**Background**

A car maker is re-equipping several assembly plants and will buy under one framework contract. Its castered parts carts are still pushed by hand from store to line. It needs a low, driverless tugger that follows magnetic floor tape, runs in under a cart, couples to it with a rising pin and tows it away. The carts stay as they are. About 150 vehicles a year are wanted, at a middling price.

**Goals**

- Tow a 500 kg cart at 40 m/min or more. The cart's rolling resistance is about 2 % of its weight.
- Work an eight-hour shift on one charge: 45 % towing, 35 % running empty, 20 % waiting.
- Stop within 1 m when laden, for obstacles and for an emergency stop button.
- Let one person with hand tools free the cart from a dead vehicle, then push the vehicle away.

**Constraints**

- Cart: 450 mm clear between its wheels, underside 300 mm above the floor. Its catcher lies flush with the underside, 60 mm behind the front edge. It takes a vertical 25 mm pin and needs 15 mm of engagement.
- Controls must stay within reach while a cart is coupled.
- Vehicle no longer than 2,100 mm, to suit the charging bays, and no heavier than 140 kg.
- Tape 30 mm wide, with bends down to 1 m radius. The vehicle runs one way only.
- Dry indoor concrete, level, with humps and hollows up to 8 mm but no steps.
- The plants' chargers supply 24 V.
- People share the aisles. The vehicle will be assessed to ISO 3691-4, and stopping must not depend on a single channel.
- The maker is a sheet-metal and machine shop. The volume does not pay for press tools or casting dies, and large sheets must have their edges finished by hand.

The designer's answer:

**1. What the cart asks of the vehicle**

I budget 116 kg for the vehicle. Steady towing then takes (500 + 116) × 9.81 × 0.02 = 121 N at the tyres. Starting and humps need more, so I size the coupling for 324 N. The pin carries no weight, because the cart stands on its own wheels.

Under a 300 mm cart I set the deck at 210 mm and the top of the pin's collar at 270 mm. The lowered pin stands 12 mm above its collar, at 282 mm. A 50 mm stroke lifts it to 332 mm, which puts 32 mm into the catcher. A pin flush with the collar would reach 20 mm, and only 20 − 8 × 992 / 1,204 = 13 mm with the casters in an 8 mm hollow. The body is 350 mm wide.

**2. The control panel lies ahead of the cart**

The pin stands 720 mm behind the nose, so a coupled cart begins at 660 mm. The cover with the control panel ends at 650 mm. Behind the pin come the drive unit at 970 mm, then the batteries, then fixed rear wheels at 1,712 mm. Two casters carry the nose.

**3. A swivelling drive unit, not a fixed pair of wheels**

Two fixed wheels steered by their speed difference would be simpler. But a 100 N side pull at the pin, 250 mm ahead of them, makes 25 N m. Over a 260 mm track that takes 96 N of difference at each wheel, nearly all its rated pull. With a swivelling unit, the drive wheels and the rear wheels, 742 mm apart, hold the body instead.

A 1 m bend needs asin(742/1000) = 48° of lock, and the unit has ±90°. The difference in wheel speed turns it, so it needs no steering motor. A 96-tooth ring drives a 54-tooth gear on an angle sensor. The full 180° becomes 320° there, so no reading repeats.

**4. Two motors side by side in 350 mm**

- **Motors.** Each wheel has a 100 W gearmotor, 30:1, with a spring-applied brake of 0.18 N m. It gives 0.32 × 30 × 0.8 = 7.7 N m, rated at 7.6. On a 150 mm wheel the pair pulls 203 N rated and 323 N at the 12.1 N m peak. At 100 rpm it runs 47 m/min.
- **Layout.** End to end, the motors would need 2 × 139 mm between their plates, and the unit would be 436 mm wide. So one lies ahead of the axle and one behind, with the plates 142 mm apart. A 1:1 spur pair, module 2 with 33 teeth, joins each motor to its axle. Two 6004 bearings, one on each side of the gear, carry the overhung wheel.
- **Swing.** The furthest swivelling corner is √(86² + 149²) = 172 mm from the axis, and 174 mm with the unit rocked. The half-width is 175 mm. The wider wheel guards therefore hang from the carrier, which does not swivel.

**5. Keeping the tyres on an uneven floor**

A crossed-roller ring joins the swivel to a sprung carrier on four 16 mm posts. The carrier moves 10 mm down and 16 mm up. A lengthwise rocker gives ±3°, or 13.6 mm between the wheels.

Each spring has a rate of 2.1 N/mm and is compressed 48 mm, so four give 400 N. With the drive unit's own 27 kg or so, the drive wheels carry some 660 N. Peak pull then needs a grip of 0.49.

The posts hang from the top plate. Peak pull bends each with 323 × 196 / 4 = 15.8 N m, or 42 MPa at its tapped end. Their four seats are faced together after welding, so that the carrier does not bind.

**6. Springs raise the pin, a crank lowers it**

A crank fixed to the pin would stall whenever the pin met the cart beside its catcher. Here two springs hold the pin up with 47 N, and a worm-driven crank roller only presses it down. A blocked pin waits on its springs and snaps in when the catcher arrives. Holding it down takes 116 N. At the full 28 mm throw that is at most 3.2 N m, against 4 N m rated.

The pin is hardened shaft in a PTFE-lined bush 60 mm long. With the pull at its very tip, it bends with 324 × 71.5 / 1,534 = 15 MPa.

**7. Moving a dead vehicle**

Brake levers free the wheels, but pushing would still turn both 30:1 gearheads. So a second worm drive lifts the wheels about 15 mm off the floor. Its crank works a slotted lever whose shaft raises both ends of the carrier together. At the worst point, on the way down, the slot's roller carries about 740 × 41.8 / 62.6 = 494 N. I estimate 7 N m to raise and just under 15 N m to lower, against 15 N m rated. That is no margin for an estimate, so the crank must turn back to lower.

Both worms take a 5 mm hexagon key. The pin needs 75 turns through a hole under the cover. The lift needs 50, through the right-hand wheel arch.

**8. Energy, stopping and cables**

- The duty averages 0.45 × 180 + 0.35 × 70 + 0.20 × 20 = 110 W, or 880 Wh a shift. Two 12 V, 50 Ah sealed lead batteries hold 1,200 Wh nominal. Lithium would save part of their 30 kg, but the mass limit does not call for it, and it costs more.
- Stop button, brake levers and scanner act through two relay channels. Either one removes drive torque and sets the brakes.
- Three cables pass up through the swivel's 38 mm liner and round a loose loop. At least 520 mm is free to twist, so full lock asks 173° per metre.

**9. Making it at 150 a year**

- **Frame:** laser-cut S235, 3 mm walls and 8 mm plates, welded in a jig and powder-coated.
- **Covers:** 2 mm DC01, laser-cut and folded, edges brushed by hand.
- **Drive unit:** 6061 blocks and plates, milled so that each plate's bearing and motor seats share one set-up. The wheel drives' gears are hobbed from heat-treated 42CrMo4.
- **Pin, posts and guide rods:** ground hardened shaft, cut and tapped.
- **Wheels:** turned C45 hubs with urethane moulded on. This simple mould is the only moulding tool.
- **Bought:** gearmotors, worm drives, slewing ring, bearings, casters, scanner, sensors, drivers, controls and batteries.

**10. Assembly and service**

1. Weld the frame, face the post seats, coat it, and bolt on casters and rear wheels.
2. Raise the pin unit from below. The collar centres on the pin and is screwed down from above.
3. Hang the lift shaft, then raise the bench-built drive unit and push its posts up through their bushes.
4. Fit the lift drive behind it. It must come out first whenever the drive unit is dropped.
5. Fit nose equipment, electronics tray, harness and batteries, then the lids and the cover. Test every stop device.

**11. Check against the brief**

| Target | Verdict |
|---|---|
| Tow 500 kg | Met for steady towing: 121 N needed, 203 N rated |
| 40 m/min | Met: 47 m/min |
| Eight hours | Met with new batteries, which last about 10 h at 110 W. Aged to 80 %, they would just last 8 h, so a larger size or earlier replacement has to be worked out |
| Stop within 1 m | To be tested; about 0.6 m after the brakes set, or 0.7 m if the gears add no drag. That leaves (1 − 0.7) / 0.78 = 0.38 s for scanner, relays and brakes to respond |
| Free and push by one person | Provided for; effort to be tested. With a cart coupled, the hinged antenna must be set upright before the cover can lift off |
| Cart fit | Room met: 353 mm wide over screw heads, and 282 mm high with the pin lowered, with 18 − 8 − 8 = 2 mm to spare at worst. Engagement is 32 mm on an even floor, and 32 − 8 − 8 = 16 mm with the vehicle in a hollow and the cart on a hump. Of that, 4 mm is the tapered tip: missed at full diameter, with 12 mm against 15 mm, so the stroke must grow by 3 mm or more |
| Reach when coupled | Met for the control panel, whose cover ends 10 mm ahead of the cart; missed for the main switch, which is in the tail, out of reach under the cart. It must move to the front; its place there, the way of its longer battery leads and a new junction for the charge leads have to be worked out |
| Length | Met: 1,846 mm over the main switch |
| Mass | 116 kg budgeted; the drawn pieces add up to nearer 125 kg, still under 140 |
| 1 m bends | Lock met: 48° of 90°. The 30 mm tape strays about 9 mm under the 160 mm sensor; stability to be tested |
| 8 mm unevenness | Travel met for one hump or hollow at a time, grip to be tested. Missed in a hollow while the casters stand on a hump: 8 + 8 × 742 / 1,204 = 13 mm of drop needed, 10 mm available. Only these wheels brake, so the carrier needs 8 + 8 = 16 mm of drop, longer posts and new lift levers. These move it 31 mm instead of 25, so the lift's crank must turn back to lower it: turning onward would take 14.7 × 31 / 25 = 18 N m, against 15 N m rated. The longer levers' room beside the swivelling wheels has to be worked out. Missed too with one drive wheel on a hump and the other in a hollow: 16 mm needed, 13.6 mm available. The rocker needs ±3.6°, and room to swing with it |
| 24 V charging | Voltage met: two 12 V batteries in series. The socket takes 15 A and needs its third pole grounded; the chargers' current, charging curve and plug must be asked of the buyer |
| ISO 3691-4 | Two channels drawn; not yet assessed, and missed by the infrared scanner, which is specified without a performance level. It must become a safety laser scanner of PL d; its cost and its room in the nose have to be worked out |
| Middling price | Not costed; bought parts and shop hours have to be added up |

The weak spots follow from the narrow, low body:

- In an 8 mm hollow the springs relax and peak pull needs a grip of 0.54, or more if the post bushes drag. At a grip of 0.5 the wheels slip from about 0.5 × (600 − 80) = 260 N. Whether that starts a laden cart there has to be worked out; if not, the springs must be stiffer.
- At 60° of lock I expect the inner caster and rear wheel to unload from about 230 N of pull. The rocker's stops then pass the moment to the drive wheels. So the controller must hold the pull to 200 N in bends, a limit still to be programmed; steady towing needs 121 N. In an emergency stop, brakes that locked the wheels would reach 0.5 × 660 = 330 N. Brakes of 0.18 N m keep to 2 × 0.18 × 30 / 0.8 / 0.075 = 180 N, and still stop the laden vehicle in 616 × 0.78² / 2 / (180 + 121) = 0.6 m. If the gears added no drag, they would pull 144 N and need 0.7 m. A laden start at the 200 N limit and an emergency stop must both be tested in bends.
- The gear cases run 13 mm above the floor, or 5 mm above a hump.

For the buyer: the model that follows does not yet have the safety laser scanner, the main switch at the front, the carrier's longer drop, the rocker's wider tilt or the pin's longer stroke. Its release waits for these five, the open points above and the tests in bends.

design.py (build123d, millimetres) builds the pieces and their assembly, and ends with product, the parts list, where each made piece names the folder of its shop programs. Its other words: bodies: what moves as one, the first standing still; joins: how the copies of a body hold; joints: a tree, each at 0 in the pose drawn; stops: copies that meet at the end of a range; loops: pins that close a linkage; couples: gears, screws, belts and cables; followers: pushed along until they touch; rolls: how it runs on the floor; springs: their two ends; cables: drawn only; order: each copy with the way it comes from, and how far; show: about six seconds of the product at work; along: threaded on before the wire is fixed; pushed: stays until it is moved on; carries: the load of its use; yearly: how many are made in a year; spec: the ratings, loads, sizes and flows of such a product; drives: what moves each axis; tools: tool points with their payload. Part 1 of 4:

FILE: design.py
"""Tunnelling tugger AGV: follows a floor tape, slides under a parts cart and tows it by a rising pin."""

import math
from functools import cache

from build123d import *


def sin(degrees):
    return math.sin(math.radians(degrees))


def cos(degrees):
    return math.cos(math.radians(degrees))


def tan(degrees):
    return math.tan(math.radians(degrees))


def polar(radius, angle, centre=(0, 0)):
    return centre[0] + radius * cos(angle), centre[1] + radius * sin(angle)


def ring_of(count, radius, start=0):
    return [polar(radius, start + k * 360 / count) for k in range(count)]


def corners_of(du, dv, centre=(0, 0)):
    return [(centre[0] + a * du, centre[1] + b * dv) for a in (1, -1) for b in (-1, 1)]


SIDES = (1, -1)  # the vehicle's left (+x) and right; the nose is at y = 0
CLEAR = {2.5: 2.9, 3: 3.4, 4: 4.5, 5: 5.5, 6: 6.6, 8: 9}  # clearance holes, ISO 273 medium
CLINCH = {4: (5.4, 7.9, 2), 5: (6.4, 8.7, 2), 6: (8.7, 11, 4)}  # self-clinching nuts: hole, body, height
TIGHT = 0.04  # by which a pressed bush or shaft is larger than its reamed hole
UNDER_SIZE = 0.02  # by which a hole is reamed under its m6 dowel
SLIP = 0.02  # by which a shaft that slips in is smaller than its reamed hole
PLAY = 0.06  # of a shaft in a wrapped bush, which closes as it is pressed in and is then sized with a burnishing mandrel
LEAD = 0.5  # lead-in chamfer of bores and shaft ends
SUNK = 2.24  # head of an ISO 10642 screw, in diameters

# Body
WIDTH, LENGTH, DECK, SKIRT = 350, 1830, 210, 32
WALL, SKIN, FILM = 3, 2, 0.5
HALF = WIDTH / 2
INSIDE = HALF - WALL
SLOPE, KNEE_Y, KNEE_R = 20, 322, 38
SHOULDER, SHOULDER_H, WALL_DROP = 50, 20, 21.5
TOP_HALF = HALF - SHOULDER_H / tan(SHOULDER)
WALL_TOP = DECK - WALL_DROP
NOSE_R, NOSE_SEAM = 114, 130
STEP_Y, STEP_FOOT, COVER_SEAM, SEAM = 192, 141, 650, 2
LID_SEAM = 1250
ARCH_HALF, ARCH_TOP, ARCH_FOOT_R, ARCH_TOP_R = 325, 146, 80, 60
TAIL_CUT = [(LENGTH - 80, SKIRT), (LENGTH - 45, 75), (LENGTH, 85)]
LAMP_W, LAMP_H, LAMP_Z = 108, 27, 50.5
LAMP_Y, LAMP_EARS = 28, 64
SLOT_X, SLOT_L, SLOT_W = 122, 44, 12
LATCH_AT, LATCH_D = (-22, 592), 19
LATCH_L, LATCH_STUD, LATCH_FLATS, LATCH_END = 5.5, 6, 5, 21  # lengths below the cover's face
TONGUE_T, KEEPER, LIP_L = 3, (-12, 33), 12  # the keeper's place is from the latch's axis
FINGER_TIP, RAMP_L, RAMP = KEEPER[0] - 5, 9, 10  # the tongue's lead-in: its length and angle
SADDLE_Z, SADDLE_PITCH = 164.5, 17

# Nose deck and control panel: x, and the distance up the slope from the knee
SLOPED = Plane((0, KNEE_Y, DECK), x_dir=(1, 0, 0), z_dir=(0, -sin(SLOPE), cos(SLOPE)))
NOSE_FRONT, NOSE_REAR, NOSE_DECK_R = -333, -170, 98
NOSE_CORNER = (TOP_HALF - NOSE_DECK_R, NOSE_FRONT + NOSE_DECK_R)
NOSE_SCREWS = [(x, -180) for x in (-143, 0, 143)]
NOSE_STANDOFF, NOSE_STANDOFF_D = 25, 7.1
NOSE_POST_X, NOSE_POST_Y, NOSE_POST_D = 92, 55, 14
NOSE_POSTS = [(s * NOSE_POST_X, NOSE_POST_Y) for s in SIDES]
NOSE_POST_TOP = DECK - (KNEE_Y - NOSE_POST_Y) * tan(SLOPE) - SKIN / cos(SLOPE)
SCANNER_HOLE = (0, -272), 92, 104
ANTENNA_X, ANTENNA_Y, ANTENNA_LEAN = -116, 114, 45
ANTENNA_SLOT = (ANTENNA_X, -205), 54, 26
SMA = 6.35  # RP-SMA, 1/4-36 thread
SCANNER_Y, SCANNER_W, SCANNER_H = 56, 70, 70
SCANNER_SCREWS = [(s * 20, SCANNER_Y + 8) for s in SIDES]
CONTROL_PITCH, CONTROL_HOLE = 47, 22.3  # IEC 60947-5-1 mounting hole
LOWER_ROW = [((k - 1.5) * CONTROL_PITCH, -94) for k in range(5)]
UPPER_ROW = [(x, -33) for x, _ in LOWER_ROW[3:]]
GAUGE_AT, GAUGE_D = (-117, -63), 52
DISPLAY_AT, DISPLAY_W, DISPLAY_H = (-21, -34), 88, 34
DISPLAY_SCREWS = corners_of(50, 15)
WINDOW_X, WINDOW_Z, WINDOW_PITCH, WINDOW_W, WINDOW_H = 106, 149, 52, 72, 16
LIP_HALF = WINDOW_X - WINDOW_W / 2
WINDOW_SCREWS = [(s * WINDOW_X + k * WINDOW_PITCH / 2, WINDOW_Z) for s in SIDES for k in SIDES]

# Frame
PLATE, NOSE_FLOOR = 8, 4
PLATE_TOP = DECK - SKIN
PLATE_Z = PLATE_TOP - PLATE
PLATE_HALF = 152
TONGUE_DROP = SKIN + PLATE + 0.3  # with four coats of powder; its two nuts set it from 1 less to 4 more
BULKHEADS = (617, 1297, 1640)
STEP_BULKHEAD = STEP_Y + 2 * SKIN
LEDGE_DROP = SKIN + NOSE_STANDOFF - WALL
KEEPER_AT = (LATCH_AT[0] + KEEPER[0], LATCH_AT[1] + KEEPER[1])
RAIL, RAIL_WALL, RAIL_R, RAIL_X, RAIL_L = 20, 2, 2.5, 146, LENGTH - WALL - BULKHEADS[0]
STRINGER_Y = 1010
GROMMET_D, GROMMETS, NOSE_GROMMET = 32, [(s * 122, 156) for s in SIDES], (-70, 115)
SHELF_Z = 95
SHELF_SCREWS = [(x, 72) for x in (-110, 20)]
LID_SCREW_X = 115
DECK_SCREWS = [(s * LID_SCREW_X, y) for s in SIDES for y in (880, LID_SEAM - 22)]
BAY_SCREWS, TAIL_SCREWS = [[(s * LID_SCREW_X, y) for s in SIDES] for y in (LID_SEAM + 25, LENGTH - 20)]
TAIL_FITTINGS = [(s * 70, 181) for s in SIDES]
# Both tracks are as wide as the skirts allow, with room for the front wheels to swing round
CASTER_X, CASTER_Y, CASTER_H, CASTER_D, CASTER_TRAIL, CASTER_HOLES = 100, 480, 100, 75, 28, (27, 37.5)
REAR_X, REAR_Y, REAR_H, REAR_D, REAR_HOLES = 128, 1712, 155, 125, (32, 40)
BATTERY, BATTERY_Z = (197, 165, 170), 25
BAY_Y, BAY_L = (BULKHEADS[1] + WALL + BULKHEADS[2]) / 2, BULKHEADS[2] - BULKHEADS[1] - WALL
BAY_GROMMET_D, BAY_GROMMET = 25, (113, 178)
STRAP_W, STRAP_T, RIVET_NUT, PAD_T, SADDLE_T = 40, 6, 7, 7, 10

# Tow pin
PIN_Y, PIN_D, STROKE = 720, 25, 50
COLLAR_FLANGE, COLLAR_BOSS, COLLAR_T = 80, 50, 8
COLLAR_SCREWS = ring_of(4, 32)
COLLAR_TOP = 270
PIN_TOP = COLLAR_TOP + 12 + STROKE  # raised. Lowered, the pin stands 12 above its collar, so that it still engages by 16 across humps and hollows
# Pin mechanism and worm drives
BUSHING_D, BUSHING_L, WIPER_D, WIPER_H = 28, 60, 33, 5  # the peak pull presses the bush's upper end with 820 N, 3 MPa
BRACKET_T = 4
PIN_WEB_Y, PIN_FLOOR_Z, PIN_CRANK_Z = 658, 60, 148
ROLLER_D, ROLLER_W, STUD_D, STUD_L = 16, 11, 6, 16  # cam follower CF6
BLOCK_H, BLOCK_HALF, BLOCK_FLOOR, LEDGE_H = 22, 62, 8, 8
BLOCK_FRONT, BLOCK_REAR = 22, 16  # from the pin's axis
# The raised block rests on two buffers, 6 under the roller. A pin that flies up its whole stroke brings 3.7 J, and squeezes them by 3 with 2.6 kN
PIN_BUFFER_D, OVERRUN = 20, 6
PIN_THROW = (STROKE + OVERRUN) / 2
BLOCK_Z = PIN_CRANK_Z + PIN_THROW - ROLLER_D / 2 - OVERRUN - LEDGE_H
PIN_BUFFER_H = PLATE_Z - BRACKET_T - BLOCK_Z - BLOCK_H
ROD_X, ROD_D, ROD_BUSH, ROD_BUSH_L, ROD_SEAT = 48, 10, 12, 20, 1.5
ROD_HOLE, ROD_Z = ROD_D + 0.3, PIN_FLOOR_Z - ROD_SEAT
RODS, ROD_L, ROD_THREAD = [(s * ROD_X, 0) for s in SIDES], PLATE_Z - 0.5 - ROD_Z, 13
WORM_SHAFT, WORM_REACH, WORM_PILOT = 12, 25.5, 18
WORM_KEY, WORM_KEY_WAY = 4, 7.8  # DIN 6885 for a 12 shaft: width, and roof from the axis
WORM_SCREWS = corners_of(18, 18)
# Both worms end in a socket for a 5 mm hexagon key. The pin's stands upright under a hole in the top plate, which the cover hides
PIN_RATIO, PIN_WORM, PIN_WORM_D, PIN_WHEEL, HAND_KEY, HAND_D, HAND_L = 150, (-26, -16, -18), 6, (25, 10), 5, 10, 12  # the worm's place is where it leaves its gearbox
HAND_HOLE_AT, HAND_HOLE_D = (-PIN_WORM[1], PIN_WEB_Y + PIN_WORM[2]), 12
CRANK_T, CRANK_HUB, FLAG_R = 10, 12, 39
FACE_GAP, SWITCH_GAP, SWITCH_LAP = 1.5, 1, 2  # crank to block or lever; end switch to its target, which laps its centre at the end of travel
PIN_SWITCHES = [(6 - BLOCK_HALF, z) for z in (BLOCK_Z + LEDGE_H - SWITCH_LAP, BLOCK_Z - STROKE + SWITCH_LAP)]  # pin up, pin down
CRANK_SWITCH = (-FLAG_R, PIN_CRANK_Z)  # parks the crank at the top, where a pin that is held down waits on its springs
# Both springs give 47 N with the pin up and 116 N with it down, so a hand can push it out of a catcher; pin and block weigh 10 N
# Their shot-peened wire works between 310 and 770 MPa, which it bears for millions of strokes
PIN_SPRING = dict(wire=1.5, outer=17, active_coils=20, free_length=128, fitted_length=BLOCK_Z - PIN_FLOOR_Z)

# Drive unit: x across, y from the swivel axis
DRIVE_Y, WHEEL_D, WHEEL_W, WHEEL_X = 970, 150, 40, 130
AXLE_Z = WHEEL_D / 2
TREAD, DISH_D, DISH = 8, 96, 12
GUARD_HALF, GUARD_Y, GUARD_RETURN, GUARD_Z, GUARD_T = 168, -159, 42, (16, 79), 4
MARKER_SCREWS = [(GUARD_Y + d, 47) for d in (17, 34)]
# Inside the drive unit
MODULE, TEETH, GEAR_FACE, GEAR_HUB = 2, 33, 14, 26
MOTOR_Z = 63
MOTOR_Y = -math.sqrt((MODULE * TEETH) ** 2 - (AXLE_Z - MOTOR_Z) ** 2)
AXLE_AT, MOTOR_AT = (0, AXLE_Z), (MOTOR_Y, MOTOR_Z)
MESH = math.degrees(math.atan2(AXLE_Z - MOTOR_Z, -MOTOR_Y))
MOTOR_PLATE_X, MOTOR_PLATE_T, MOTOR_PLATE_HALF = 71, 15, 115
MOTOR_FLANGE, MOTOR_PILOT, MOTOR_SCREWS = 90, 40, ring_of(4, 52, 45)
CASE_X = MOTOR_PLATE_X + MOTOR_PLATE_T
CASE_R, CASE_H, CASE_ROOM, CASE_BOSS, CASE_BOSS_H, ROOM_R = 50, 22, 18, 56, 31, 37
CASE_SCREWS = [polar(43.5, a, MOTOR_AT) for a in (90, 180, 270)] + [polar(43.5, a, AXLE_AT) for a in (70, -55)]
CASE_DOWELS = [polar(43.5, 112, MOTOR_AT), polar(43.5, 10, AXLE_AT)]
# The dowel beside the axle locates the gear case. The far one only clocks it, in a slot that points at the first
CASE_DOWEL_D, DOWEL_SLOT_L, DOWEL_SLOT_DEPTH = 5, 8, 10
DOWEL_LINE = math.degrees(math.atan2(CASE_DOWELS[1][1] - CASE_DOWELS[0][1], CASE_DOWELS[1][0] - CASE_DOWELS[0][0]))
DOWEL_SLOT = [polar(s * (DOWEL_SLOT_L - CASE_DOWEL_D) / 2, DOWEL_LINE, CASE_DOWELS[0]) for s in SIDES]
AXLE_D, BEARING_D, BEARING_W, BEARING_LIP = 20, 42, 12, 36  # bearing 6004-2RS
# Each bearing has one tight ring: the outer one in the gear case; the inner one in motor plate and crank housing, where the outer slides in H7
BEARING_SEAT, AXLE_SEAT = BEARING_D - 0.02, AXLE_D + 0.01  # N7; k5
INNER_SEAT = BEARING_W + 0.2  # so that the case screws never preload the pair
KEY, KEY_SEAT, KEY_WAY = 6, 6.5, 12.8  # DIN 6885 for a 20 shaft: width, floor and roof from the axis
GEAR_X = CASE_X + 1.5
GEAR_L = GEAR_FACE + 1.5
MOTOR_SHOULDER, MOTOR_SHAFT_L, MOTOR_KEY = MOTOR_PLATE_X + 6, 18, 14
MOTOR_HUB, MOTOR_HUB_L, MOTOR_BORE_L = 34, GEAR_X - MOTOR_SHOULDER, MOTOR_SHAFT_L + 0.5
END_WASHER_D, END_WASHER_T = 28, 3
MOTOR_CAN, GLAND_X, GLAND_H = 82, 5, 3
BRAKE_LEVER_Z, BRAKE_LEVER_R, BRAKE_ON, BRAKE_SWING = -134, 84, 162, 25  # from the gearhead's flange; angles about its axis
BRAKE_D, BRAKE_END, BRAKE_SWITCH_ANGLE = 66, -139, 195
OUTER_BEARING_X = GEAR_X + GEAR_L
SPACER_L = 4
WEB_X = OUTER_BEARING_X + BEARING_W + SPACER_L
WEB_END = WHEEL_X + WHEEL_W / 2 - DISH
GEAR_KEY, WHEEL_KEY = (GEAR_X + GEAR_L / 2, 12), ((WEB_X + WEB_END) / 2 - 0.5, 14)  # middle, length
TIE_Z, TIE_D, TIE_THREAD, END_THREAD = 24, 16, 18, 22
GUARD_SCREWS = [(s * (MOTOR_PLATE_X + MOTOR_PLATE_T / 2), z) for s in SIDES for z in (56, 72)]
TAPE_SCREWS = [(s * 60, 40) for s in SIDES]
# All that swivels stays inside the skirts at any lock, so the tape sensor has a narrow guard of its own
GUARD_SPACER_L, SENSOR_GUARD_R = 32, 20
TAPE_Y = -MOTOR_PLATE_HALF - GUARD_SPACER_L
SENSOR_GUARD_Y = TAPE_Y - SKIN
# The wheels' guards hang from the carrier, outside that swing. Each leg widens inward toward its flange
LEG_INNER, LEG_OUTER, LEG_TOP_INNER, LEG_TAPER_TOP, GUARD_FLANGE = 100, 140, 80, 145, 46
GUARD_SEAT, GUARD_SEAT_R = (115, -190), 10
GUARD_LEG_SCREWS, GUARD_DOWELS = [[polar(s * GUARD_SEAT_R, angle, GUARD_SEAT) for s in SIDES] for angle in (-45, 45)]
MARKER_TIE, MARKER_TIE_PITCH = (124, 130), 10

# Rocker, swivel and suspension
ROCKER_Z, ROCKER_D, ROCKER_L, ROCKER_BUSH, BUSH_L, ROCK = 121, 14, 50, 16, 15, 3
ROCK_STOP_X, ROCK_STOP_D, ROCK_STOP_L, ROCK_STOP_SEAT = 30, 10, 32, 18
ROCK_HOLE = round(ROCK_STOP_D + 2 * ROCK_STOP_X * sin(ROCK), 1)
BAR_Y, BAR_T, BAR_H, BAR_SCREW, BAR_DOWEL = 74.5, 16, 22, 3, -6.5
BAR_SCREWS, BAR_DOWELS = [[(s * BAR_Y, ROCKER_Z + dz) for s in SIDES] for dz in (BAR_SCREW, BAR_DOWEL)]
ROCKER_FOOT = BAR_Y + BAR_T / 2 - ROCKER_L
SWIVEL_HALF, SWIVEL_Z, SWIVEL_TOP, SWIVEL_BORE, SWIVEL_SINK, SPIGOT_H = 42, 111, 137, 44, 6, 13
LINER_BORE, LINER_TOP = 38, 168
# Pull and braking pass along the rocker's axis, from a bush's PTFE-lined flange into a hardened shim ring: 400 N are 3 MPa. The shims are chosen for the end float
BUSH_FLANGE_D, BUSH_FLANGE_T, SHIM_D, SHIM_T, END_FLOAT = 22, 1, 20, 1, 0.1
SWIVEL_END = BAR_Y - BAR_T / 2 - BUSH_FLANGE_T - SHIM_T - END_FLOAT / 2
SLEW_BORE, SLEW_SPLIT, SLEW_D, SLEW_H, SLEW_SINK = 55, 84, 120, 15, 5.4  # crossed-roller ring RU85: inner ring tapped M5, outer ring counterbored
SLEW_INNER, SLEW_OUTER = ring_of(8, 32.5, 22.5), ring_of(8, 52.5, 22.5)  # bolt circles 65 and 105
RING_TEETH, SENSOR_TEETH, RING_FACE = 96, 54, 6  # module 1
SENSOR_Y = (RING_TEETH + SENSOR_TEETH) / 2
SLEW_Z = SWIVEL_TOP + RING_FACE + 1
CARRIER_Z = SLEW_Z + SLEW_H
CARRIER_TOP = CARRIER_Z + PLATE
CARRIER_HALF, CARRIER_END = 102, 174
STEER, PEG_AT, PEG_D, PEG_L, BUFFER_D = 90, (-45, -BAR_Y), 8, 45, 15
PEG_R, PEG_ANGLE = math.hypot(*PEG_AT), math.degrees(math.atan2(PEG_AT[1], PEG_AT[0]))
BUFFERS = [polar(PEG_R, PEG_ANGLE + s * (STEER + 2 * math.degrees(math.asin((PEG_D + BUFFER_D) / 4 / PEG_R)))) for s in SIDES]
POST_X, POST_Y, POST_D, FLOAT, RISE = 110, 225, 16, 10, 16
POST_THREAD, POST_SINK, POST_SINK_H = 18, 16, 4.6
POSTS = corners_of(POST_X, POST_Y)
# The posts stand on four pads, faced in one set-up once the frame is welded. A post then leans 0.02 degrees at most, and its bushes, with 0.08 of play, allow 0.05
POST_PAD_D, POST_PAD_T, POST_PAD_STOCK = 38, 4, 2
POST_TOP = PLATE_Z - POST_PAD_T
# Each cup has a bush at both ends of its guide, whose middle is 89 above the floor: the peak pull loads all eight with 800 N, and costs 80 N of friction
CUP_Z, CUP_GUIDE, CUP_STEM, CUP_D, CUP_BORE, CUP_BUSH = 44, 90, 26, 36, 29, 18
# 400 N from the four springs puts 660 N on the drive wheels, and leaves the casters loaded at peak pull on a 10 mm bump
DRIVE_SPRING = dict(wire=2.5, outer=27, active_coils=13, free_length=110, fitted_length=POST_TOP - CUP_Z - CUP_GUIDE)
# The cables' loop on the carrier: back through one guide, forward through the other, and into the harness plug
GUIDES, GUIDE_W, GUIDE_T, GUIDE_FOOT, GUIDE_PITCH = [(23.5, 110), (75.5, 30)], 26, 10, 4, 41
GUIDE_SCREWS = [(x + s * GUIDE_PITCH / 2, y) for x, y in GUIDES for s in SIDES]
HARNESS_AT, HARNESS = (72, -112), (34, 60, 15)
HARNESS_EARS = [(s * (HARNESS[0] / 2 + 6), 0) for s in SIDES]

# Lift
LIFT_AT, LIFT_D, LEVER_R, LEVER_T, LEVER_HUB = (-37, 191), 14, 52, 10, 13  # under load the rollers travel from x = -4 to 8, about the carrier's middle
LEVER_Y = CARRIER_END + 2
LEVER_REST = math.degrees(math.acos((LIFT_AT[1] - CARRIER_Z + FLOAT + ROLLER_D / 2) / LEVER_R))
LIFT_ROLLER = polar(LEVER_R, LEVER_REST - 90, LIFT_AT)
# The crank raises in 225 degrees with 7.1 N m and lowers in 135 with 14.7. Its roller bears 500 N at most, and both ends are dead centres, where the worm rests unloaded
LIFT_SWING, LIFT_THROW, LIFT_HUB = 45, 35, 34
LIFT_CENTRES = LIFT_THROW / sin(LIFT_SWING / 2)
LIFT_CRANK_AT = (LIFT_AT[0], LIFT_AT[1] - LIFT_CENTRES)
SLOTTED_L, SLOTTED_HALF, SLOT_ANGLE = 145, 16, -90 - LEVER_REST - LIFT_SWING / 2
PILLOW_T, PILLOW_W, PILLOW_H, PILLOW_PITCH, PILLOW_BORE = 18, 62, 23, 48, LIFT_D + 0.1  # the screws stand clear of the rollers' nuts
PILLOW_Y = LEVER_Y + LEVER_T + 0.5 + PILLOW_T / 2
PILLOW_SCREWS = [(LIFT_AT[0] + k * PILLOW_PITCH / 2, s * PILLOW_Y) for s in SIDES for k in SIDES]
LIFT_CRANK_Y = LEVER_Y + LEVER_T + FACE_GAP
# The crank's shaft runs in a bearing of its own, which takes 700 N; the gearbox behind it is left 200 N and the torque
LIFT_BEARING_Y, LIFT_WEB_Y, LIFT_WEB_T, LIFT_MOTOR_Y = 201, 209, 6, 244
HOUSING_D, HOUSING_HUB, HOUSING_MOUTH = 78, 52, 2
# Worm gearbox of size 30: hollow shaft of 14, pilot of 55, four M6 on a circle of 65
GEARBOX, GEARBOX_PILOT, GEARBOX_SCREWS, LIFT_CAN, LIFT_CAN_L = (80, 97, 56), 55, ring_of(4, 32.5, 45), 63, 125
LIFT_RATIO, LIFT_WORM, LIFT_WORM_D, WORM_WHEEL = 80, (-GEARBOX[0] / 2, -30, -GEARBOX[2] / 2), 10, (48, 16)
QUILL_D, QUILL_BORE, QUILL_OUT = 25, 14, 3.5
QUILL_KEY, QUILL_KEY_L, QUILL_KEY_SEAT, QUILL_KEY_WAY = 5, 40, 4, 9.3  # DIN 6885 for a 14 shaft, floor and roof from the axis; 14.7 N m press it with 30 MPa
LIFT_SCREWS = [(LIFT_AT[0] + s * 30, LIFT_WEB_Y + y) for s in SIDES for y in (26, 50)]
LIFT_SWITCHES = [polar(SLOTTED_HALF - SWITCH_LAP, -90 + s * (LIFT_SWING / 2 + 90), polar(r, -90 + s * LIFT_SWING / 2, LIFT_AT)) for s, r in zip(SIDES, (70, 38))]

# Electrics
MOUNTS, MOUNT_H = corners_of(155, 60, (0, CASTER_Y)), 15
TRAY_Z = CASTER_H + PLATE + MOUNT_H
TRAY_TOP = TRAY_Z + SKIN
BOARD_T, BOARD_HOLE, STANDOFF = 1.6, 3.2, 10
BOARD_Z = TRAY_Z + STANDOFF
CONTROLLER_AT, CONTROLLER = (0, 398), (140, 110)
RELAY_AT, RELAY_BOARD = (0, 528), (136, 138)
# Bought boxes, each with two ears: middle; width, length and height; the sockets in its top
DRIVERS = [((s * 105, 535), (66, 96, 32), {"supply": (23, -38), "torque off": (8, -38), "next": (-8, -38), "bus": (-23, -38), "motor": (0, 38)}) for s in SIDES]
CONTACTOR = (112, 432), (46, 46, 48), {"battery": (15, 14), "left": (0, 14), "right": (-15, 14), "fuse": (15, -14), "coil": (-15, -6)}
CONVERTER = (-112, 432), (50, 52, 24), {"in": (0, 18), "out": (0, -18)}
RADIO = (-100, 362), (44, 36, 18), {"data": (10, 8), "aerial": (-8, -8)}
SOUNDER = (-146, 362), (36, 36, 24), {"in": (0, 0)}
TRAY_BOXES, SOCKET_DEPTH = [*DRIVERS, CONTACTOR, CONVERTER, RADIO, SOUNDER], 6
# Fuse holders: middle, foot, and the angle toward which their two leads leave
FUSE_SIZE, FUSE_LEADS = (30, 56, 26), [(s * 15, 14) for s in SIDES]
MAIN_FUSE, CHARGE_FUSE, CONTROL_FUSE = ((0, REAR_Y), REAR_H + PLATE, 0), ((-62, REAR_Y), REAR_H + PLATE, 90), ((146, 372), TRAY_TOP, 180)
# Plugs of the boards, from each board's middle
CONTROLLER_PLUGS = {"panel": (32, -48), "display": (-2, -48), "left lamp": (-22, -48), "front lamp": (-34, -48), "right lamp": (-46, -48), "radio": (-62, -24), "supply": (-62, 0),
                    "lift switches": (-62, 26), "sounder": (62, -26), "angle": (62, -4), "marker": (62, 20), "link": (-37, 48), "pin switches": (-6, 48), "drivers": (16, 48), "tape": (40, 48)}
RELAY_PLUGS = {"link": (-37, -63), "scanner": (-4, -63), "start": (12, -63), "stop": (25, -63), "contactor": (44, -63), "left driver": (62, -48), "brakes": (62, -34), "levers": (62, -19), "supply": (61, 6),
               "charge": (62, 35), "right driver": (-62, -45), "gauge": (-62, -27), "power": (-62, -8), "converter": (-62, 25), "lift": (-26, 62), "pin": (22, 62)}


def wall_top(y):
    """Height of the side wall's upper edge under the sloping nose."""
    return DECK - (KNEE_Y - y) * tan(SLOPE) - WALL_DROP / cos(SLOPE)


def board_holes(size, centre=(0, 0)):
    return corners_of(size[0] / 2 - 5, size[1] / 2 - 5, centre)


def ears(centre, size, turn=0):
    return [polar(size[1] / 2 + 6, turn + s * 90, centre) for s in SIDES]


def shifted(spots, du, dv):
    return [(u + du, v + dv) for u, v in spots]


def both_sides(spots):
    return [(s * x, y) for s in SIDES for x, y in spots]


TRAY_EARS = [c for centre, size, _ in TRAY_BOXES for c in ears(centre, size)] + ears(CONTROL_FUSE[0], FUSE_SIZE)
TAIL_EARS = [c for centre, _, turn in (MAIN_FUSE, CHARGE_FUSE) for c in ears(centre, FUSE_SIZE, turn)]


# Features
ADD, CUT = Mode.ADD, Mode.SUBTRACT


def level(z):
    """Sketch in x and y; depths run toward +z."""
    return Plane.XY.offset(z)


def side(x):
    """Sketch in y and z; depths run toward +x."""
    return Plane.YZ.offset(x)


def front(y):
    """Sketch in x and z; depths run toward -y."""
    return Plane.XZ.offset(-y)


def outline(plane, corners):
    """A polygon; a third number rounds that corner."""
    with BuildSketch(plane) as sketch:
        Polygon(*[c[:2] for c in corners], align=None)
        for c in corners:
            if len(c) > 2:
                fillet(sketch.vertices().sort_by_distance((c[0], c[1], 0))[0], c[2])
    return sketch.sketch


def prism(plane, corners, depth, mode=ADD):
    extrude(outline(plane, corners), amount=depth, dir=plane.z_dir, mode=mode)


def pads(plane, spots, width, height, depth, radius=0, mode=ADD):
    with BuildSketch(plane) as sketch:
        with Locations(*spots):
            RectangleRounded(width, height, radius) if radius else Rectangle(width, height)
    extrude(sketch.sketch, amount=depth, dir=plane.z_dir, mode=mode)


def rounds(plane, spots, d, depth, mode=ADD):
    with BuildSketch(plane) as sketch:
        with Locations(*spots):
            Circle(d / 2)
    extrude(sketch.sketch, amount=depth, dir=plane.z_dir, mode=mode)


def holes(plane, spots, d, depth):
    rounds(plane, spots, d, depth, CUT)


def oblong(plane, a, b, width, depth, mode=ADD):
    """Two half circles about a and b, and what lies between them."""
    with BuildSketch(plane) as sketch:
        with Locations(((a[0] + b[0]) / 2, (a[1] + b[1]) / 2)):
            SlotCenterToCenter(math.dist(a, b), width, rotation=math.degrees(math.atan2(b[1] - a[1], b[0] - a[0])))
    extrude(sketch.sketch, amount=depth, dir=plane.z_dir, mode=mode)


def hexagon(plane, flats, depth, mode=ADD):
    prism(plane, ring_of(6, flats / 2 / cos(30)), depth, mode)


def turned(profile, mode=ADD):
    """Revolves (radius, z) corners about z."""
    revolve(outline(Plane.XZ, profile), Axis.Z, mode=mode)


def countersinks(plane, spots, thread, depth):
    with Locations(plane):
        with Locations(*spots):
            Cone(0, SUNK * thread / 2, SUNK * thread / 2, align=(Align.CENTER, Align.CENTER, Align.MAX), mode=CUT)
    holes(plane, spots, CLEAR[thread], -depth)


def lead_ins(plane, spots, d, way):
    """Chamfers the mouths of holes that run from the plane along its z (way 1) or against it (way -1)."""
    with Locations(plane):
        with Locations(*spots):
            Cone(d / 2 + LEAD, d / 2, LEAD, rotation=(90 - 90 * way, 0, 0), align=(Align.CENTER, Align.CENTER, Align.MIN), mode=CUT)


def folded(line, t):
    """Section of bent sheet whose metal lies left of line. The inside radius is t, or a corner's third number."""
    ways = [(Vector(*b[:2]) - Vector(*a[:2])).normalized() for a, b in zip(line, line[1:])]
    near, far = [], []
    for k, corner in enumerate(line):
        a, b = ways[max(k - 1, 0)], ways[min(k, len(ways) - 1)]
        across = Vector(-a.Y - b.Y, a.X + b.X) * (t / (1 + a.dot(b)))
        r = corner[2] if len(corner) > 2 else t
        radii = [(), ()] if k in (0, len(ways)) else [(r + t,), (r,)] if a.cross(b).Z > 0 else [(r,), (r + t,)]
        near.append((*corner[:2], *radii[0]))
        far.append((corner[0] + across.X, corner[1] + across.Y, *radii[1]))
    return near + far[::-1]


def spur_teeth(module, count, face, backlash):
    """Involute teeth, 20 degrees; the first stands on +x."""
    pitch = module * count / 2
    base, root, tip = pitch * cos(20), pitch - 1.25 * module, pitch + module
    involute = lambda r: math.degrees(math.sqrt(max((r / base) ** 2 - 1, 0)) - math.acos(min(base / r, 1)))
    half = lambda r: math.degrees((math.pi * module / 2 - backlash) / (2 * pitch)) + involute(pitch) - involute(r)
    start = pitch - 0.75 * module
    foot = half(start) + math.degrees(0.16 * module / root)
    with BuildSketch() as sketch:
        with BuildLine():
            for k in range(count):
                mid = k * 360 / count
                for s in SIDES:
                    Line(polar(root, mid + s * foot), polar(start, mid + s * half(start)))
                    ThreePointArc(*[polar(r, mid + s * half(r)) for r in (start, pitch, tip)])
                ThreePointArc(*[polar(tip, mid + s * half(tip)) for s in (-1, 0, 1)])
                ThreePointArc(*[polar(root, mid + a) for a in (foot, 180 / count, 360 / count - foot)])
        make_face()
    extrude(sketch.sketch, amount=face, dir=(0, 0, 1))


def keyed_bore(length, z=0):
    holes(level(z), [(0, 0)], AXLE_D, length)
    pads(level(z), [(KEY_WAY / 2, 0)], KEY_WAY, KEY, length, mode=CUT)


def key_seat(z, length):
    oblong(side(KEY_SEAT), (0, z - (length - KEY) / 2), (0, z + (length - KEY) / 2), KEY, KEY, CUT)


def tube(outer, inner, length):
    with BuildPart() as part:
        rounds(level(0), [(0, 0)], outer, length)
        holes(level(0), [(0, 0)], inner, length)
    return part.part


def rod(d, z0, z1, lead):
    """A round bar with a chamfer at each end."""
    turned([(0, z0), (d / 2 - lead, z0), (d / 2, z0 + lead), (d / 2, z1 - lead), (d / 2 - lead, z1), (0, z1)])


# Frame
@cache
def make_side_plate():
    run = ARCH_HALF - (ARCH_TOP - SKIRT)
    with BuildPart() as part:
        prism(side(0), [
            (NOSE_SEAM, SKIRT), (DRIVE_Y - ARCH_HALF, SKIRT, ARCH_FOOT_R), (DRIVE_Y - run, ARCH_TOP, ARCH_TOP_R),
            (DRIVE_Y + run, ARCH_TOP, ARCH_TOP_R), (DRIVE_Y + ARCH_HALF, SKIRT, 3), *[(*c, 3) for c in TAIL_CUT], (LENGTH, WALL_TOP),
            (KNEE_Y + WALL_DROP * tan(SLOPE / 2), WALL_TOP), (NOSE_SEAM, wall_top(NOSE_SEAM))], WALL)
        holes(side(0), [(PIN_Y, SADDLE_Z + s * SADDLE_PITCH / 2) for s in SIDES], CLEAR[3], WALL)
    return part.part


def make_nose_wall():
    """Rolled at both corners; its upper edge climbs with the nose deck."""
    centre, high = (HALF - NOSE_R, NOSE_R), DECK
    with BuildPart() as part:
        prism(level(SKIRT), folded([(-HALF, NOSE_SEAM), (-HALF, 0, NOSE_R - WALL), (HALF, 0, NOSE_R - WALL), (HALF, NOSE_SEAM)], WALL), wall_top(NOSE_SEAM) - SKIRT)
        pads(level(wall_top(0)), [(0, 0)], 2 * centre[0], 4 * WALL, high, mode=CUT)
        prism(side(-WIDTH), [(NOSE_R, wall_top(NOSE_R)), (STEP_Y, wall_top(STEP_Y)), (STEP_Y, high), (NOSE_R, high)], 2 * WIDTH, CUT)
        for s in SIDES:
            sections = []
            for angle in range(0, 91, 10):
                spoke = Plane((s * centre[0], centre[1], 0), x_dir=(s * sin(angle), -cos(angle), 0), z_dir=(-cos(angle), -s * sin(angle), 0))
                z = wall_top(NOSE_R * (1 - cos(angle)))
                sections.append(outline(spoke, [(NOSE_R - 9, z), (NOSE_R + 6, z), (NOSE_R + 6, high), (NOSE_R - 9, high)]))
            loft(sections, mode=CUT)
        pads(front(WALL), [(0, LAMP_Z)], LAMP_W, LAMP_H, WALL, 4, CUT)
    return part.part


def make_nose_floor():
    with BuildPart() as part:
        prism(level(0), [(-INSIDE, WALL, NOSE_R - WALL), (INSIDE, WALL, NOSE_R - WALL), (INSIDE, STEP_BULKHEAD), (-INSIDE, STEP_BULKHEAD)], NOSE_FLOOR)
        holes(level(0), [(s * LAMP_EARS, LAMP_Y) for s in SIDES], 4, NOSE_FLOOR)
        holes(level(0), NOSE_POSTS, CLEAR[6], NOSE_FLOOR)
    return part.part


def make_nose_ledge():
    """Floor of the channel behind the nose deck, which is screwed to its standoffs."""
    with BuildPart() as part:
        pads(level(0), [(0, -169)], 2 * INSIDE, 50, -WALL)
        holes(level(0), NOSE_SCREWS, NOSE_STANDOFF_D, -WALL)
    return part.part


def make_front_bulkhead():
    """Carries the turn lamps, whose leads drop into its notches; the cover's lip hooks into its slot."""
    top = WINDOW_Z + 12
    with BuildPart() as part:
        prism(front(0), [(-INSIDE, SKIRT), (INSIDE, SKIRT), (INSIDE, STEP_FOOT - 2), (PLATE_HALF, top), (-PLATE_HALF, top), (-INSIDE, STEP_FOOT - 2)], -WALL)
        holes(front(0), WINDOW_SCREWS, CLINCH[4][0], -WALL)
        for s in SIDES:
            oblong(front(0), (s * WINDOW_X, WINDOW_Z), (s * WINDOW_X, top), 7, -WALL, CUT)
        pads(front(0), [(0, STEP_FOOT + SKIN / 2)], 2 * LIP_HALF + 1, SKIN + 1, -WALL, mode=CUT)
        holes(front(0), SHELF_SCREWS, CLEAR[5], -WALL)
        holes(front(0), [NOSE_GROMMET], GROMMET_D, -WALL)
    return part.part


def cross_wall():
    """The rails lie in its corner notches."""
    half = [(INSIDE, SKIRT), (INSIDE, PLATE_Z - RAIL), (RAIL_X - RAIL / 2, PLATE_Z - RAIL), (RAIL_X - RAIL / 2, PLATE_Z)]
    prism(front(0), half + [(-x, z) for x, z in half[::-1]], -WALL)


def make_bulkhead():
    """The latch's tongue swings through its notch, and the pin unit's cables pass its window."""
    with BuildPart() as part:
        cross_wall()
        holes(front(0), GROMMETS, GROMMET_D, -WALL)
        pads(front(0), [(LATCH_AT[0] + 11, PLATE_Z)], 64, 16, -WALL, 3, CUT)
        pads(front(0), [(0, 135)], 150, 70, -WALL, 10, CUT)
    return part.part


@cache
def make_bay_wall():
    with BuildPart() as part:
        cross_wall()
        holes(front(0), [BAY_GROMMET], BAY_GROMMET_D, -WALL)
    return part.part


@cache
def make_rail():
    with BuildPart() as part:
        pads(front(0), [(0, 0)], RAIL, RAIL, -RAIL_L, RAIL_R)
        pads(front(0), [(0, 0)], RAIL - 2 * RAIL_WALL, RAIL - 2 * RAIL_WALL, -RAIL_L, RAIL_R - RAIL_WALL, CUT)
        holes(level(RAIL / 2), [(0, BAY_Y - BULKHEADS[0])], RIVET_NUT, -3)
    return part.part


@cache
def make_stringer():
    """Ties the side plate to the rail, over the arch and along the battery bay. Over the arch the harness lies on it."""
    with BuildPart() as part:
        pads(level(0), [(0, 0)], INSIDE - RAIL_X, BAY_L, -WALL)
    return part.part


def make_top_plate():
    """Carries the pin unit, the drive unit's posts and the lift."""
    y0, y1, top = BULKHEADS[0], BULKHEADS[1] + WALL, level(PLATE)
    with BuildPart() as part:
        pads(level(0), [(0, (y0 + y1) / 2)], 2 * PLATE_HALF, y1 - y0, PLATE, 5)
        pads(top, [(0, DRIVE_Y)], 150, 2 * PILLOW_Y - PILLOW_T + 2, -PLATE, 12, CUT)
        pads(top, [(s * (SLOT_X - 12), PIN_Y - 16) for s in SIDES], SLOT_L + 4, 36, -PLATE, 6, CUT)  # room for fingers under the lid's slots
        holes(top, [(0, PIN_Y)], COLLAR_BOSS + 0.4, -PLATE)
        holes(top, shifted(COLLAR_SCREWS, 0, PIN_Y), CLEAR[6], -PLATE)
        holes(top, shifted(POSTS, 0, DRIVE_Y), CLEAR[8], -PLATE)  # each post floats 0.5 until it is tightened in its bushes
        holes(top, shifted(POSTS, 0, DRIVE_Y), POST_SINK, -POST_SINK_H)
        holes(top, shifted(PILLOW_SCREWS, 0, DRIVE_Y), 6, -PLATE)
        countersinks(top, shifted(LIFT_SCREWS, 0, DRIVE_Y), 6, PLATE)
        holes(top, DECK_SCREWS + BAY_SCREWS + [KEEPER_AT], 5, -PLATE)
        holes(top, [HAND_HOLE_AT], HAND_HOLE_D, -PLATE)
    return part.part


@cache
def make_post_pad():
    """Welded under the top plate at z = 0. Its machined face seats a post and its spring, and stops the cup."""
    return tube(POST_PAD_D, CLEAR[8] + 1, POST_PAD_T)


def make_front_caster_plate():
    with BuildPart() as part:
        pads(level(0), [(0, 0)], 2 * INSIDE, 144, PLATE)
        pads(level(0), [(0, 0)], 100, 84, PLATE, 15, CUT)
        holes(level(0), [c for s in SIDES for c in corners_of(*CASTER_HOLES, (s * CASTER_X, 0))], 8, PLATE)
        holes(level(0), shifted(MOUNTS, 0, -CASTER_Y), 5, PLATE)
    return part.part


def make_rear_caster_plate():
    with BuildPart() as part:
        pads(level(0), [(0, 0)], 2 * INSIDE, 110, PLATE)
        holes(level(0), [c for s in SIDES for c in corners_of(*REAR_HOLES, (s * REAR_X, 0))], 8, PLATE)
        holes(level(0), shifted(TAIL_EARS, 0, -REAR_Y), 4, PLATE)
    return part.part


def make_battery_tray():
    half = BATTERY[0] / 2 + WALL + 0.5
    with BuildPart() as part:
        prism(front(BAY_L / 2), folded([(-half - WALL, 55), (-half - WALL, -WALL), (half + WALL, -WALL), (half + WALL, 55)], WALL), BAY_L)
        holes(level(0), [(0, s * 85) for s in SIDES], 70, -WALL)
    return part.part


def make_tail_wall():
    flange = RAIL_X - RAIL / 2 - 2
    with BuildPart() as part:
        prism(side(-flange), folded([(0, TAIL_CUT[-1][1] + 3), (0, PLATE_TOP), (-32, PLATE_TOP)], WALL), 2 * flange)
        for s in SIDES:
            prism(front(0), [(s * flange, TAIL_CUT[-1][1] + 3), (s * INSIDE, TAIL_CUT[-1][1] + 3), (s * INSIDE, WALL_TOP), (s * (TOP_HALF + 2), PLATE_Z + 2), (s * flange, PLATE_Z + 2)], WALL)
        holes(front(0), TAIL_FITTINGS, CONTROL_HOLE, WALL)
        holes(level(PLATE_TOP), shifted(TAIL_SCREWS, 0, -LENGTH), CLINCH[5][0], -WALL)
    return part.part


# Covers
SETBACK = 2 * SKIN * tan(SHOULDER / 2)
FLAT_HALF = TOP_HALF - SETBACK
BAND_W = SHOULDER_H / sin(SHOULDER) - SETBACK
KNEE_SETBACK = (KNEE_R + SKIN) * tan(SLOPE / 2)
PANEL_L = (KNEE_Y - STEP_Y) / cos(SLOPE) - 2 * SKIN * tan((90 - SLOPE) / 2)
LID_SECTION = folded([(HALF, -SHOULDER_H), (TOP_HALF, 0), (-TOP_HALF, 0), (-HALF, -SHOULDER_H)], SKIN)

def make_cover():
    """Step, control panel and front deck in one sheet, with a shoulder folded down along each flat.
    Only its lip and its latch hold it: unlatched, it slides 18 forward and lifts off, past the turn lamps."""
    panel = Plane(SLOPED.origin, x_dir=(1, 0, 0), z_dir=-SLOPED.y_dir)
    with BuildPart() as part:
        prism(side(-FLAT_HALF), folded([(COVER_SEAM, DECK), (KNEE_Y, DECK, KNEE_R), (STEP_Y, DECK - (KNEE_Y - STEP_Y) * tan(SLOPE)), (STEP_Y, STEP_FOOT + 2 * SKIN)], SKIN), 2 * FLAT_HALF)
        prism(side(-LIP_HALF), folded([(STEP_Y, WINDOW_Z), (STEP_Y, STEP_FOOT), (STEP_Y + LIP_L, STEP_FOOT)], SKIN), 2 * LIP_HALF)
        prism(front(COVER_SEAM).shift_origin((0, COVER_SEAM, DECK)), LID_SECTION, COVER_SEAM - KNEE_Y - KNEE_SETBACK)
        prism(panel.offset(KNEE_SETBACK), LID_SECTION, PANEL_L - KNEE_SETBACK)
        holes(SLOPED, LOWER_ROW + UPPER_ROW, CONTROL_HOLE, -SKIN)
        holes(SLOPED, [GAUGE_AT], GAUGE_D + 0.5, -SKIN)
        pads(SLOPED, [DISPLAY_AT], DISPLAY_W + 0.6, DISPLAY_H + 0.6, -SKIN, 1, CUT)
        holes(SLOPED, shifted(DISPLAY_SCREWS, *DISPLAY_AT), CLEAR[2.5], -SKIN)
        pads(front(STEP_Y), [(s * WINDOW_X, WINDOW_Z) for s in SIDES], WINDOW_W, WINDOW_H, -SKIN, 1, CUT)
        holes(level(DECK), [LATCH_AT], LATCH_D + 0.4, -SKIN)
    return part.part


def make_deck_lid():
    with BuildPart() as part:
        prism(front(LID_SEAM), LID_SECTION, LID_SEAM - COVER_SEAM - SEAM)
        holes(level(0), [(0, PIN_Y)], COLLAR_FLANGE + 4, -SKIN)
        for s in SIDES:
            oblong(level(0), *[(s * SLOT_X + k * (SLOT_L - SLOT_W) / 2, PIN_Y - 8) for k in SIDES], SLOT_W, -SKIN, CUT)
        holes(level(0), DECK_SCREWS, CLEAR[5], -SKIN)
    return part.part


def make_battery_lid():
    with BuildPart() as part:
        prism(front(LENGTH), LID_SECTION, LENGTH - LID_SEAM - SEAM)
        for s in SIDES:
            oblong(level(0), *[(s * 60 + k * (SLOT_L - SLOT_W) / 2, REAR_Y + 50) for k in SIDES], SLOT_W, -SKIN, CUT)  # finger slots; they vent the batteries
        holes(level(0), BAY_SCREWS + TAIL_SCREWS, CLEAR[5], -SKIN)
    return part.part


def make_nose_deck():
    """Its edge and the rim's leave a groove for the weld, which is ground round."""
    inset, ((x, y), length, width) = SKIN * sin(SHOULDER), ANTENNA_SLOT
    half, tip, radius = TOP_HALF - inset, NOSE_FRONT + inset, NOSE_DECK_R - inset
    with BuildPart() as part:
        prism(level(0), [(-half, tip, radius), (half, tip, radius), (half, NOSE_REAR), (-half, NOSE_REAR)], -SKIN)
        pads(level(0), [SCANNER_HOLE[0]], *SCANNER_HOLE[1:], -SKIN, 6, CUT)
        oblong(level(0), *[(x, y + k * (length - width) / 2) for k in SIDES], width, -SKIN, CUT)
        holes(level(0), NOSE_SCREWS, CLEAR[4], -SKIN)
    return part.part


# Sections round the nose, as radius and height at its corners; the first two corners lie on the outer face
RIM_FOOT, BAND_TOP = (NOSE_DECK_R + HALF - TOP_HALF, -SHOULDER_H), polar(SETBACK, -SHOULDER, (NOSE_DECK_R, 0))
RIM_SECTION = folded([RIM_FOOT, (NOSE_DECK_R, 0)], SKIN)
NOSE_BAND_SECTION = folded([BAND_TOP, RIM_FOOT], FILM)[::-1]


def round_nose(section):
    """A strip along the front and both sides, with a quarter cone at each corner."""
    x, y = NOSE_CORNER
    with BuildPart() as part:
        prism(side(-x), [(y - r, z) for r, z in section], 2 * x)
        for s in SIDES:
            cut = outline(Plane((s * x, y, 0), x_dir=(s, 0, 0), z_dir=(0, -s, 0)), section)
            revolve(cut, Axis((s * x, y, 0), (0, 0, -s)), 90)
            extrude(cut, amount=NOSE_REAR - y, dir=(0, 1, 0))
    return part.part


def make_nose_rim():
    """The bevelled shoulder round the nose, a steel strip welded to the deck."""
    return round_nose(RIM_SECTION)


def make_nose_band():
    return round_nose(NOSE_BAND_SECTION)


@cache
def make_nose_post():
    """Welded under the front of the nose deck, and screwed to the nose floor from below."""
    length, r = NOSE_POST_TOP - SKIRT - NOSE_FLOOR, NOSE_POST_D
    with BuildPart() as part:
        rounds(level(0), [(0, 0)], NOSE_POST_D, length + r)
        prism(side(-r), [(-r, length - r * tan(SLOPE)), (r, length + r * tan(SLOPE)), (r, length + r), (-r, length + r)], 2 * r, CUT)
        holes(level(0), [(0, 0)], 6, POST_THREAD)
    return part.part


def band(length, start=0.0, end=0.0):
    """A strip of reflective film; start and end are the mitres at the knee."""
    with BuildPart() as part:
        prism(level(0), [(start * SETBACK, 0), (length - end * SETBACK, 0), (length - end * (SETBACK + BAND_W), BAND_W), (start * (SETBACK + BAND_W), BAND_W)], FILM)
    return part.part


MITRE = sin(SHOULDER) * tan(SLOPE / 2)


@cache
def make_panel_band():
    return band(PANEL_L, start=MITRE)


@cache
def make_cover_band():
    return band(COVER_SEAM - KNEE_Y, start=MITRE)


@cache
def make_deck_band():
    return band(LID_SEAM - COVER_SEAM - SEAM)


@cache
def make_tail_band():
    return band(LENGTH - LID_SEAM - SEAM)


def on_shoulder(top, y, way, s):
    """Where a band lies: on the shoulder of the plane top, from y along way, on side s."""
    down, out = top.x_dir * s * cos(SHOULDER) - top.z_dir * sin(SHOULDER), top.x_dir * s * sin(SHOULDER) + top.z_dir * cos(SHOULDER)
    normal = (top.y_dir * way).cross(down)
    origin = top.from_local_coords((s * TOP_HALF, y, 0)) + down * SETBACK + out * (0 if normal.dot(out) > 0 else FILM)
    return Plane(origin, x_dir=top.y_dir * way, z_dir=normal).location


def make_collar():
    """Houses the pin's long bush; z = 0 is the top plate's upper face."""
    low, top, boss, bore = 0.5 - PLATE, COLLAR_TOP - PLATE_TOP, COLLAR_BOSS / 2, BUSHING_D / 2
    with BuildPart() as part:
        turned([(bore + 0.5, low), (boss - 1, low), (boss, low + 1), (boss, 0), (COLLAR_FLANGE / 2, 0), (COLLAR_FLANGE / 2, COLLAR_T - 1), (COLLAR_FLANGE / 2 - 1, COLLAR_T),
                (boss, COLLAR_T), (boss, top - 2), (boss - 2, top), (WIPER_D / 2, top), (WIPER_D / 2, top - WIPER_H), (PIN_D / 2 + 0.5, top - WIPER_H),
                (PIN_D / 2 + 0.5, low + BUSHING_L), (bore, low + BUSHING_L), (bore, low + 0.5)])
        holes(level(0), COLLAR_SCREWS, CLEAR[6], COLLAR_T)
    return part.part


@cache
def make_guard():
    """Sweeps the floor ahead of the left wheel and carries the marker reader, so it is aluminium. It rises with the carrier, and does not swivel."""
    (low, high), back, end = GUARD_Z, GUARD_Y + GUARD_T, GUARD_Y - GUARD_FLANGE
    with BuildPart() as part:
        prism(level(low), folded([(LEG_INNER, GUARD_Y), (GUARD_HALF, GUARD_Y), (GUARD_HALF, GUARD_Y + GUARD_RETURN)], GUARD_T), high - low)
        holes(side(GUARD_HALF), MARKER_SCREWS, CLEAR[3], -GUARD_T)
        # Leg and flange, with two holes for the tie of the reader's cable
        prism(front(back), [(LEG_INNER, high), (LEG_OUTER, high), (LEG_OUTER, LEG_TAPER_TOP), (LEG_TOP_INNER, LEG_TAPER_TOP)], GUARD_T)
        prism(side(LEG_TOP_INNER), folded([(back, LEG_TAPER_TOP), (back, CARRIER_Z), (end, CARRIER_Z)], GUARD_T), LEG_OUTER - LEG_TOP_INNER)
        fillet(part.edges().filter_by(Axis.Y).sort_by_distance((LEG_OUTER, GUARD_Y, high))[0], GUARD_T)
        fillet(part.edges().filter_by(Axis.Z).group_by(Axis.Y)[0], GUARD_T)
        holes(level(CARRIER_Z), GUARD_LEG_SCREWS, CLEAR[5], -GUARD_T)
        holes(level(CARRIER_Z), GUARD_DOWELS, CLEAR[4], -GUARD_T)
        holes(front(back), [polar(s * MARKER_TIE_PITCH / 2, 0, MARKER_TIE) for s in SIDES], CLEAR[4], GUARD_T)
    return part.part


def make_right_guard():
    """The left guard's blank, folded the other way."""
    left = make_guard()
    with BuildPart() as part:
        mirror(left, about=Plane.YZ)
    return part.part


def make_sensor_guard():
    """Shields the tape sensor and carries it, so it is aluminium. It steers with the wheels, and ends flush with the motor plates."""
    low, high = GUARD_Z
    with BuildPart() as part:
        prism(front(TAPE_Y), [(-CASE_X, low, SENSOR_GUARD_R), (CASE_X, low, SENSOR_GUARD_R), (CASE_X, high, 6), (-CASE_X, high, 6)], SKIN)
        holes(front(TAPE_Y), GUARD_SCREWS, CLEAR[5], SKIN)
        holes(front(TAPE_Y), TAPE_SCREWS, CLEAR[4], SKIN)
    return part.part


def tread_seat():
    """The hub's rim, with a rib that keys the tread."""
    r = WHEEL_D / 2 - TREAD
    return [(r, 0), (r, 12), (r + 2, 16), (r + 2, WHEEL_W - 16), (r, WHEEL_W - 12), (r, WHEEL_W)]


@cache
def make_wheel_hub():
    web, end, bore = WEB_X - WHEEL_X + WHEEL_W / 2, WHEEL_W - DISH, AXLE_D / 2
    with BuildPart() as part:
        turned([*tread_seat(), (DISH_D / 2 + 4, WHEEL_W), (DISH_D / 2, end), (bore + 0.5, end), (bore, end - 0.5), (bore, web + 0.5), (bore + 0.5, web), (55, web), (58, 0)])
        keyed_bore(WHEEL_W)
    return part.part


@cache
def make_tyre():
    with BuildPart() as part:
        turned([*tread_seat(), (WHEEL_D / 2, WHEEL_W, 4), (WHEEL_D / 2, 0, 4)])
    return part.part


# Fittings of the nose and the panel, bought
def make_scanner():
    """D-shaped head with its window band, on a square back."""
    r = SCANNER_W / 2
    dee = lambda out: [(-r - out, -r - out, r + out - 1), (r + out, -r - out, r + out - 1), (r + out, 16), (-r - out, 16)]
    with BuildPart() as part:
        prism(level(0), dee(-2), 34)
        prism(level(34), dee(0.5), 10)
        prism(level(44), dee(-0.5), SCANNER_H - 44)
        pads(level(0), [(0, 20)], SCANNER_W + 2, 10, SCANNER_H, 3)
        fillet(part.faces().sort_by(Axis.Z)[-1].edges().filter_by(lambda e: e.center().Y < 14), 2)
        prism(level(SCANNER_H), dee(-6), -0.5, CUT)
        holes(front(-r), [(0, 16)], 5, -3)  # the screw of its window
        holes(level(0), shifted(SCANNER_SCREWS, 0, -SCANNER_Y), 4, 9)
    return part.part


def make_antenna():
    knuckle = 33
    whip = Plane((0, 0, knuckle), x_dir=(1, 0, 0), z_dir=(0, sin(ANTENNA_LEAN), cos(ANTENNA_LEAN)))
    with BuildPart() as part:
        turned([(0, 9), (SMA / 2, 9), (SMA / 2, 2), (7.5, 2), (7.5, knuckle), (0, knuckle)])
        with Locations((0, 0, knuckle)):
            Sphere(8.5, rotation=(0, 0, 90))
        with Locations(whip):
            Cone(7, 3, 138, align=(Align.CENTER, Align.CENTER, Align.MIN))
    return part.part


def make_antenna_socket():
    with BuildPart() as part:
        rounds(level(-WALL), [(0, 0)], SMA, 11)
        hexagon(level(-WALL), 8, -2)
        rounds(level(-WALL), [(0, 0)], 4.5, -9)
    return part.part


def make_front_lamp():
    with BuildPart() as part:
        prism(side(-LAMP_W / 2 + 2), [(-14, 0), (12, 0), (12, LAMP_H), (-14, LAMP_H, 8)], LAMP_W - 4)
        for x in (2 - LAMP_W / 2, LAMP_W / 2 - 8):  # the lens lies between two end caps
            prism(side(x), [(-16, 0), (12, 0), (12, LAMP_H + 1), (-16, LAMP_H + 1, 9)], 6)
        pads(level(0), [(0, 0)], 2 * LAMP_EARS + 14, 16, 2, 4)
        holes(level(0), [(s * LAMP_EARS, 0) for s in SIDES], CLEAR[4], 2)
    return part.part


@cache
def make_indicator():
    with BuildPart() as part:
        pads(level(0), [(0, 0)], 70, 15, 3, 2)
        pads(level(3), [(0, 0)], 36, 12, 2, 3)
        holes(level(0), [(s * WINDOW_PITCH / 2, 0) for s in SIDES], CLEAR[4], 3)
    return part.part


@cache
def make_bezel():
    """Barrel, bezel and legend plate of a 22 mm operator."""
    with BuildPart() as part:
        prism(level(0), [(-17, -17, 16), (17, -17, 16), (17, 29, 2), (-17, 29, 2)], 1)
        turned([(0, -16), (11, -16), (11, 1), (14.5, 1), (14.5, 8), (13.5, 10), (9, 10), (9, 5), (0, 5)])
    return part.part


@cache
def make_lens(d=25):
    with BuildPart() as part:
        turned([(0, 5), (9, 5), (9, 10), (d / 2, 10), (d / 2, 18, 2.5), (0, 18)])
    return part.part


@cache
def make_knob():
    with BuildPart() as part:
        turned([(0, 5), (9, 5), (9, 10), (12, 10), (11.5, 15), (0, 15)])
        prism(side(-3), [(-11, 15), (11, 15), (10, 28, 2), (-10, 26, 2)], 6)
    return part.part


def make_mushroom():
    with BuildPart() as part:
        turned([(0, 5), (9, 5), (9, 20), (20, 22), (20, 30, 4), (10, 33, 30), (0, 33)])
    return part.part


@cache
def make_contact_block():
    """Ring nut and contacts in one; z runs into the body."""
    with BuildPart() as part:
        rounds(level(0), [(0, 0)], 30, 16)
        pads(level(16), [(0, 0)], 28, 28, 24, 3)
        holes(level(0), [(0, 0)], 22, 16)
    return part.part


def make_gauge():
    with BuildPart() as part:
        turned([(0, -36), (GAUGE_D / 2, -36), (GAUGE_D / 2, 0), (29, 0), (29, 5, 2), (25, 5), (25, 3.5), (0, 3.5)])
        pads(level(3.5), [(0, -8)], 24, 14, -1, 2, CUT)
        rounds(level(3.5), [(4, 13)], 6, 1.5)
    return part.part


def make_display():
    with BuildPart() as part:
        pads(level(-SKIN), [(0, 0)], 108, 38, -16, 2)
        pads(level(-SKIN), [(0, 0)], DISPLAY_W, DISPLAY_H, SKIN + 1, 1)
        pads(level(1), [(0, 0)], DISPLAY_W - 7, DISPLAY_H - 8, -0.8, 1, CUT)
        holes(level(-SKIN), DISPLAY_SCREWS, 2.5, -7)
    return part.part


def make_latch():
    """The origin is on the spindle, which lies in the recess."""
    with BuildPart() as part:
        pads(level(0), [(-LATCH_AT[0], 0)], 84, 28, 3, 2)
        rounds(level(0), [(0, 0)], LATCH_D, -LATCH_L)
        pads(level(3), [(0, 0)], 15, 13, -2, 1, CUT)
        holes(level(3), [(0, 0)], 11.1, -3 - LATCH_L)
    return part.part


def double_d(z, play):
    """The latch's stud, with its two flats."""
    with BuildSketch(level(z)) as sketch:
        Circle((LATCH_STUD + play) / 2)
        Rectangle(LATCH_FLATS + play, 2 * LATCH_STUD, mode=Mode.INTERSECT)
    return sketch.sketch
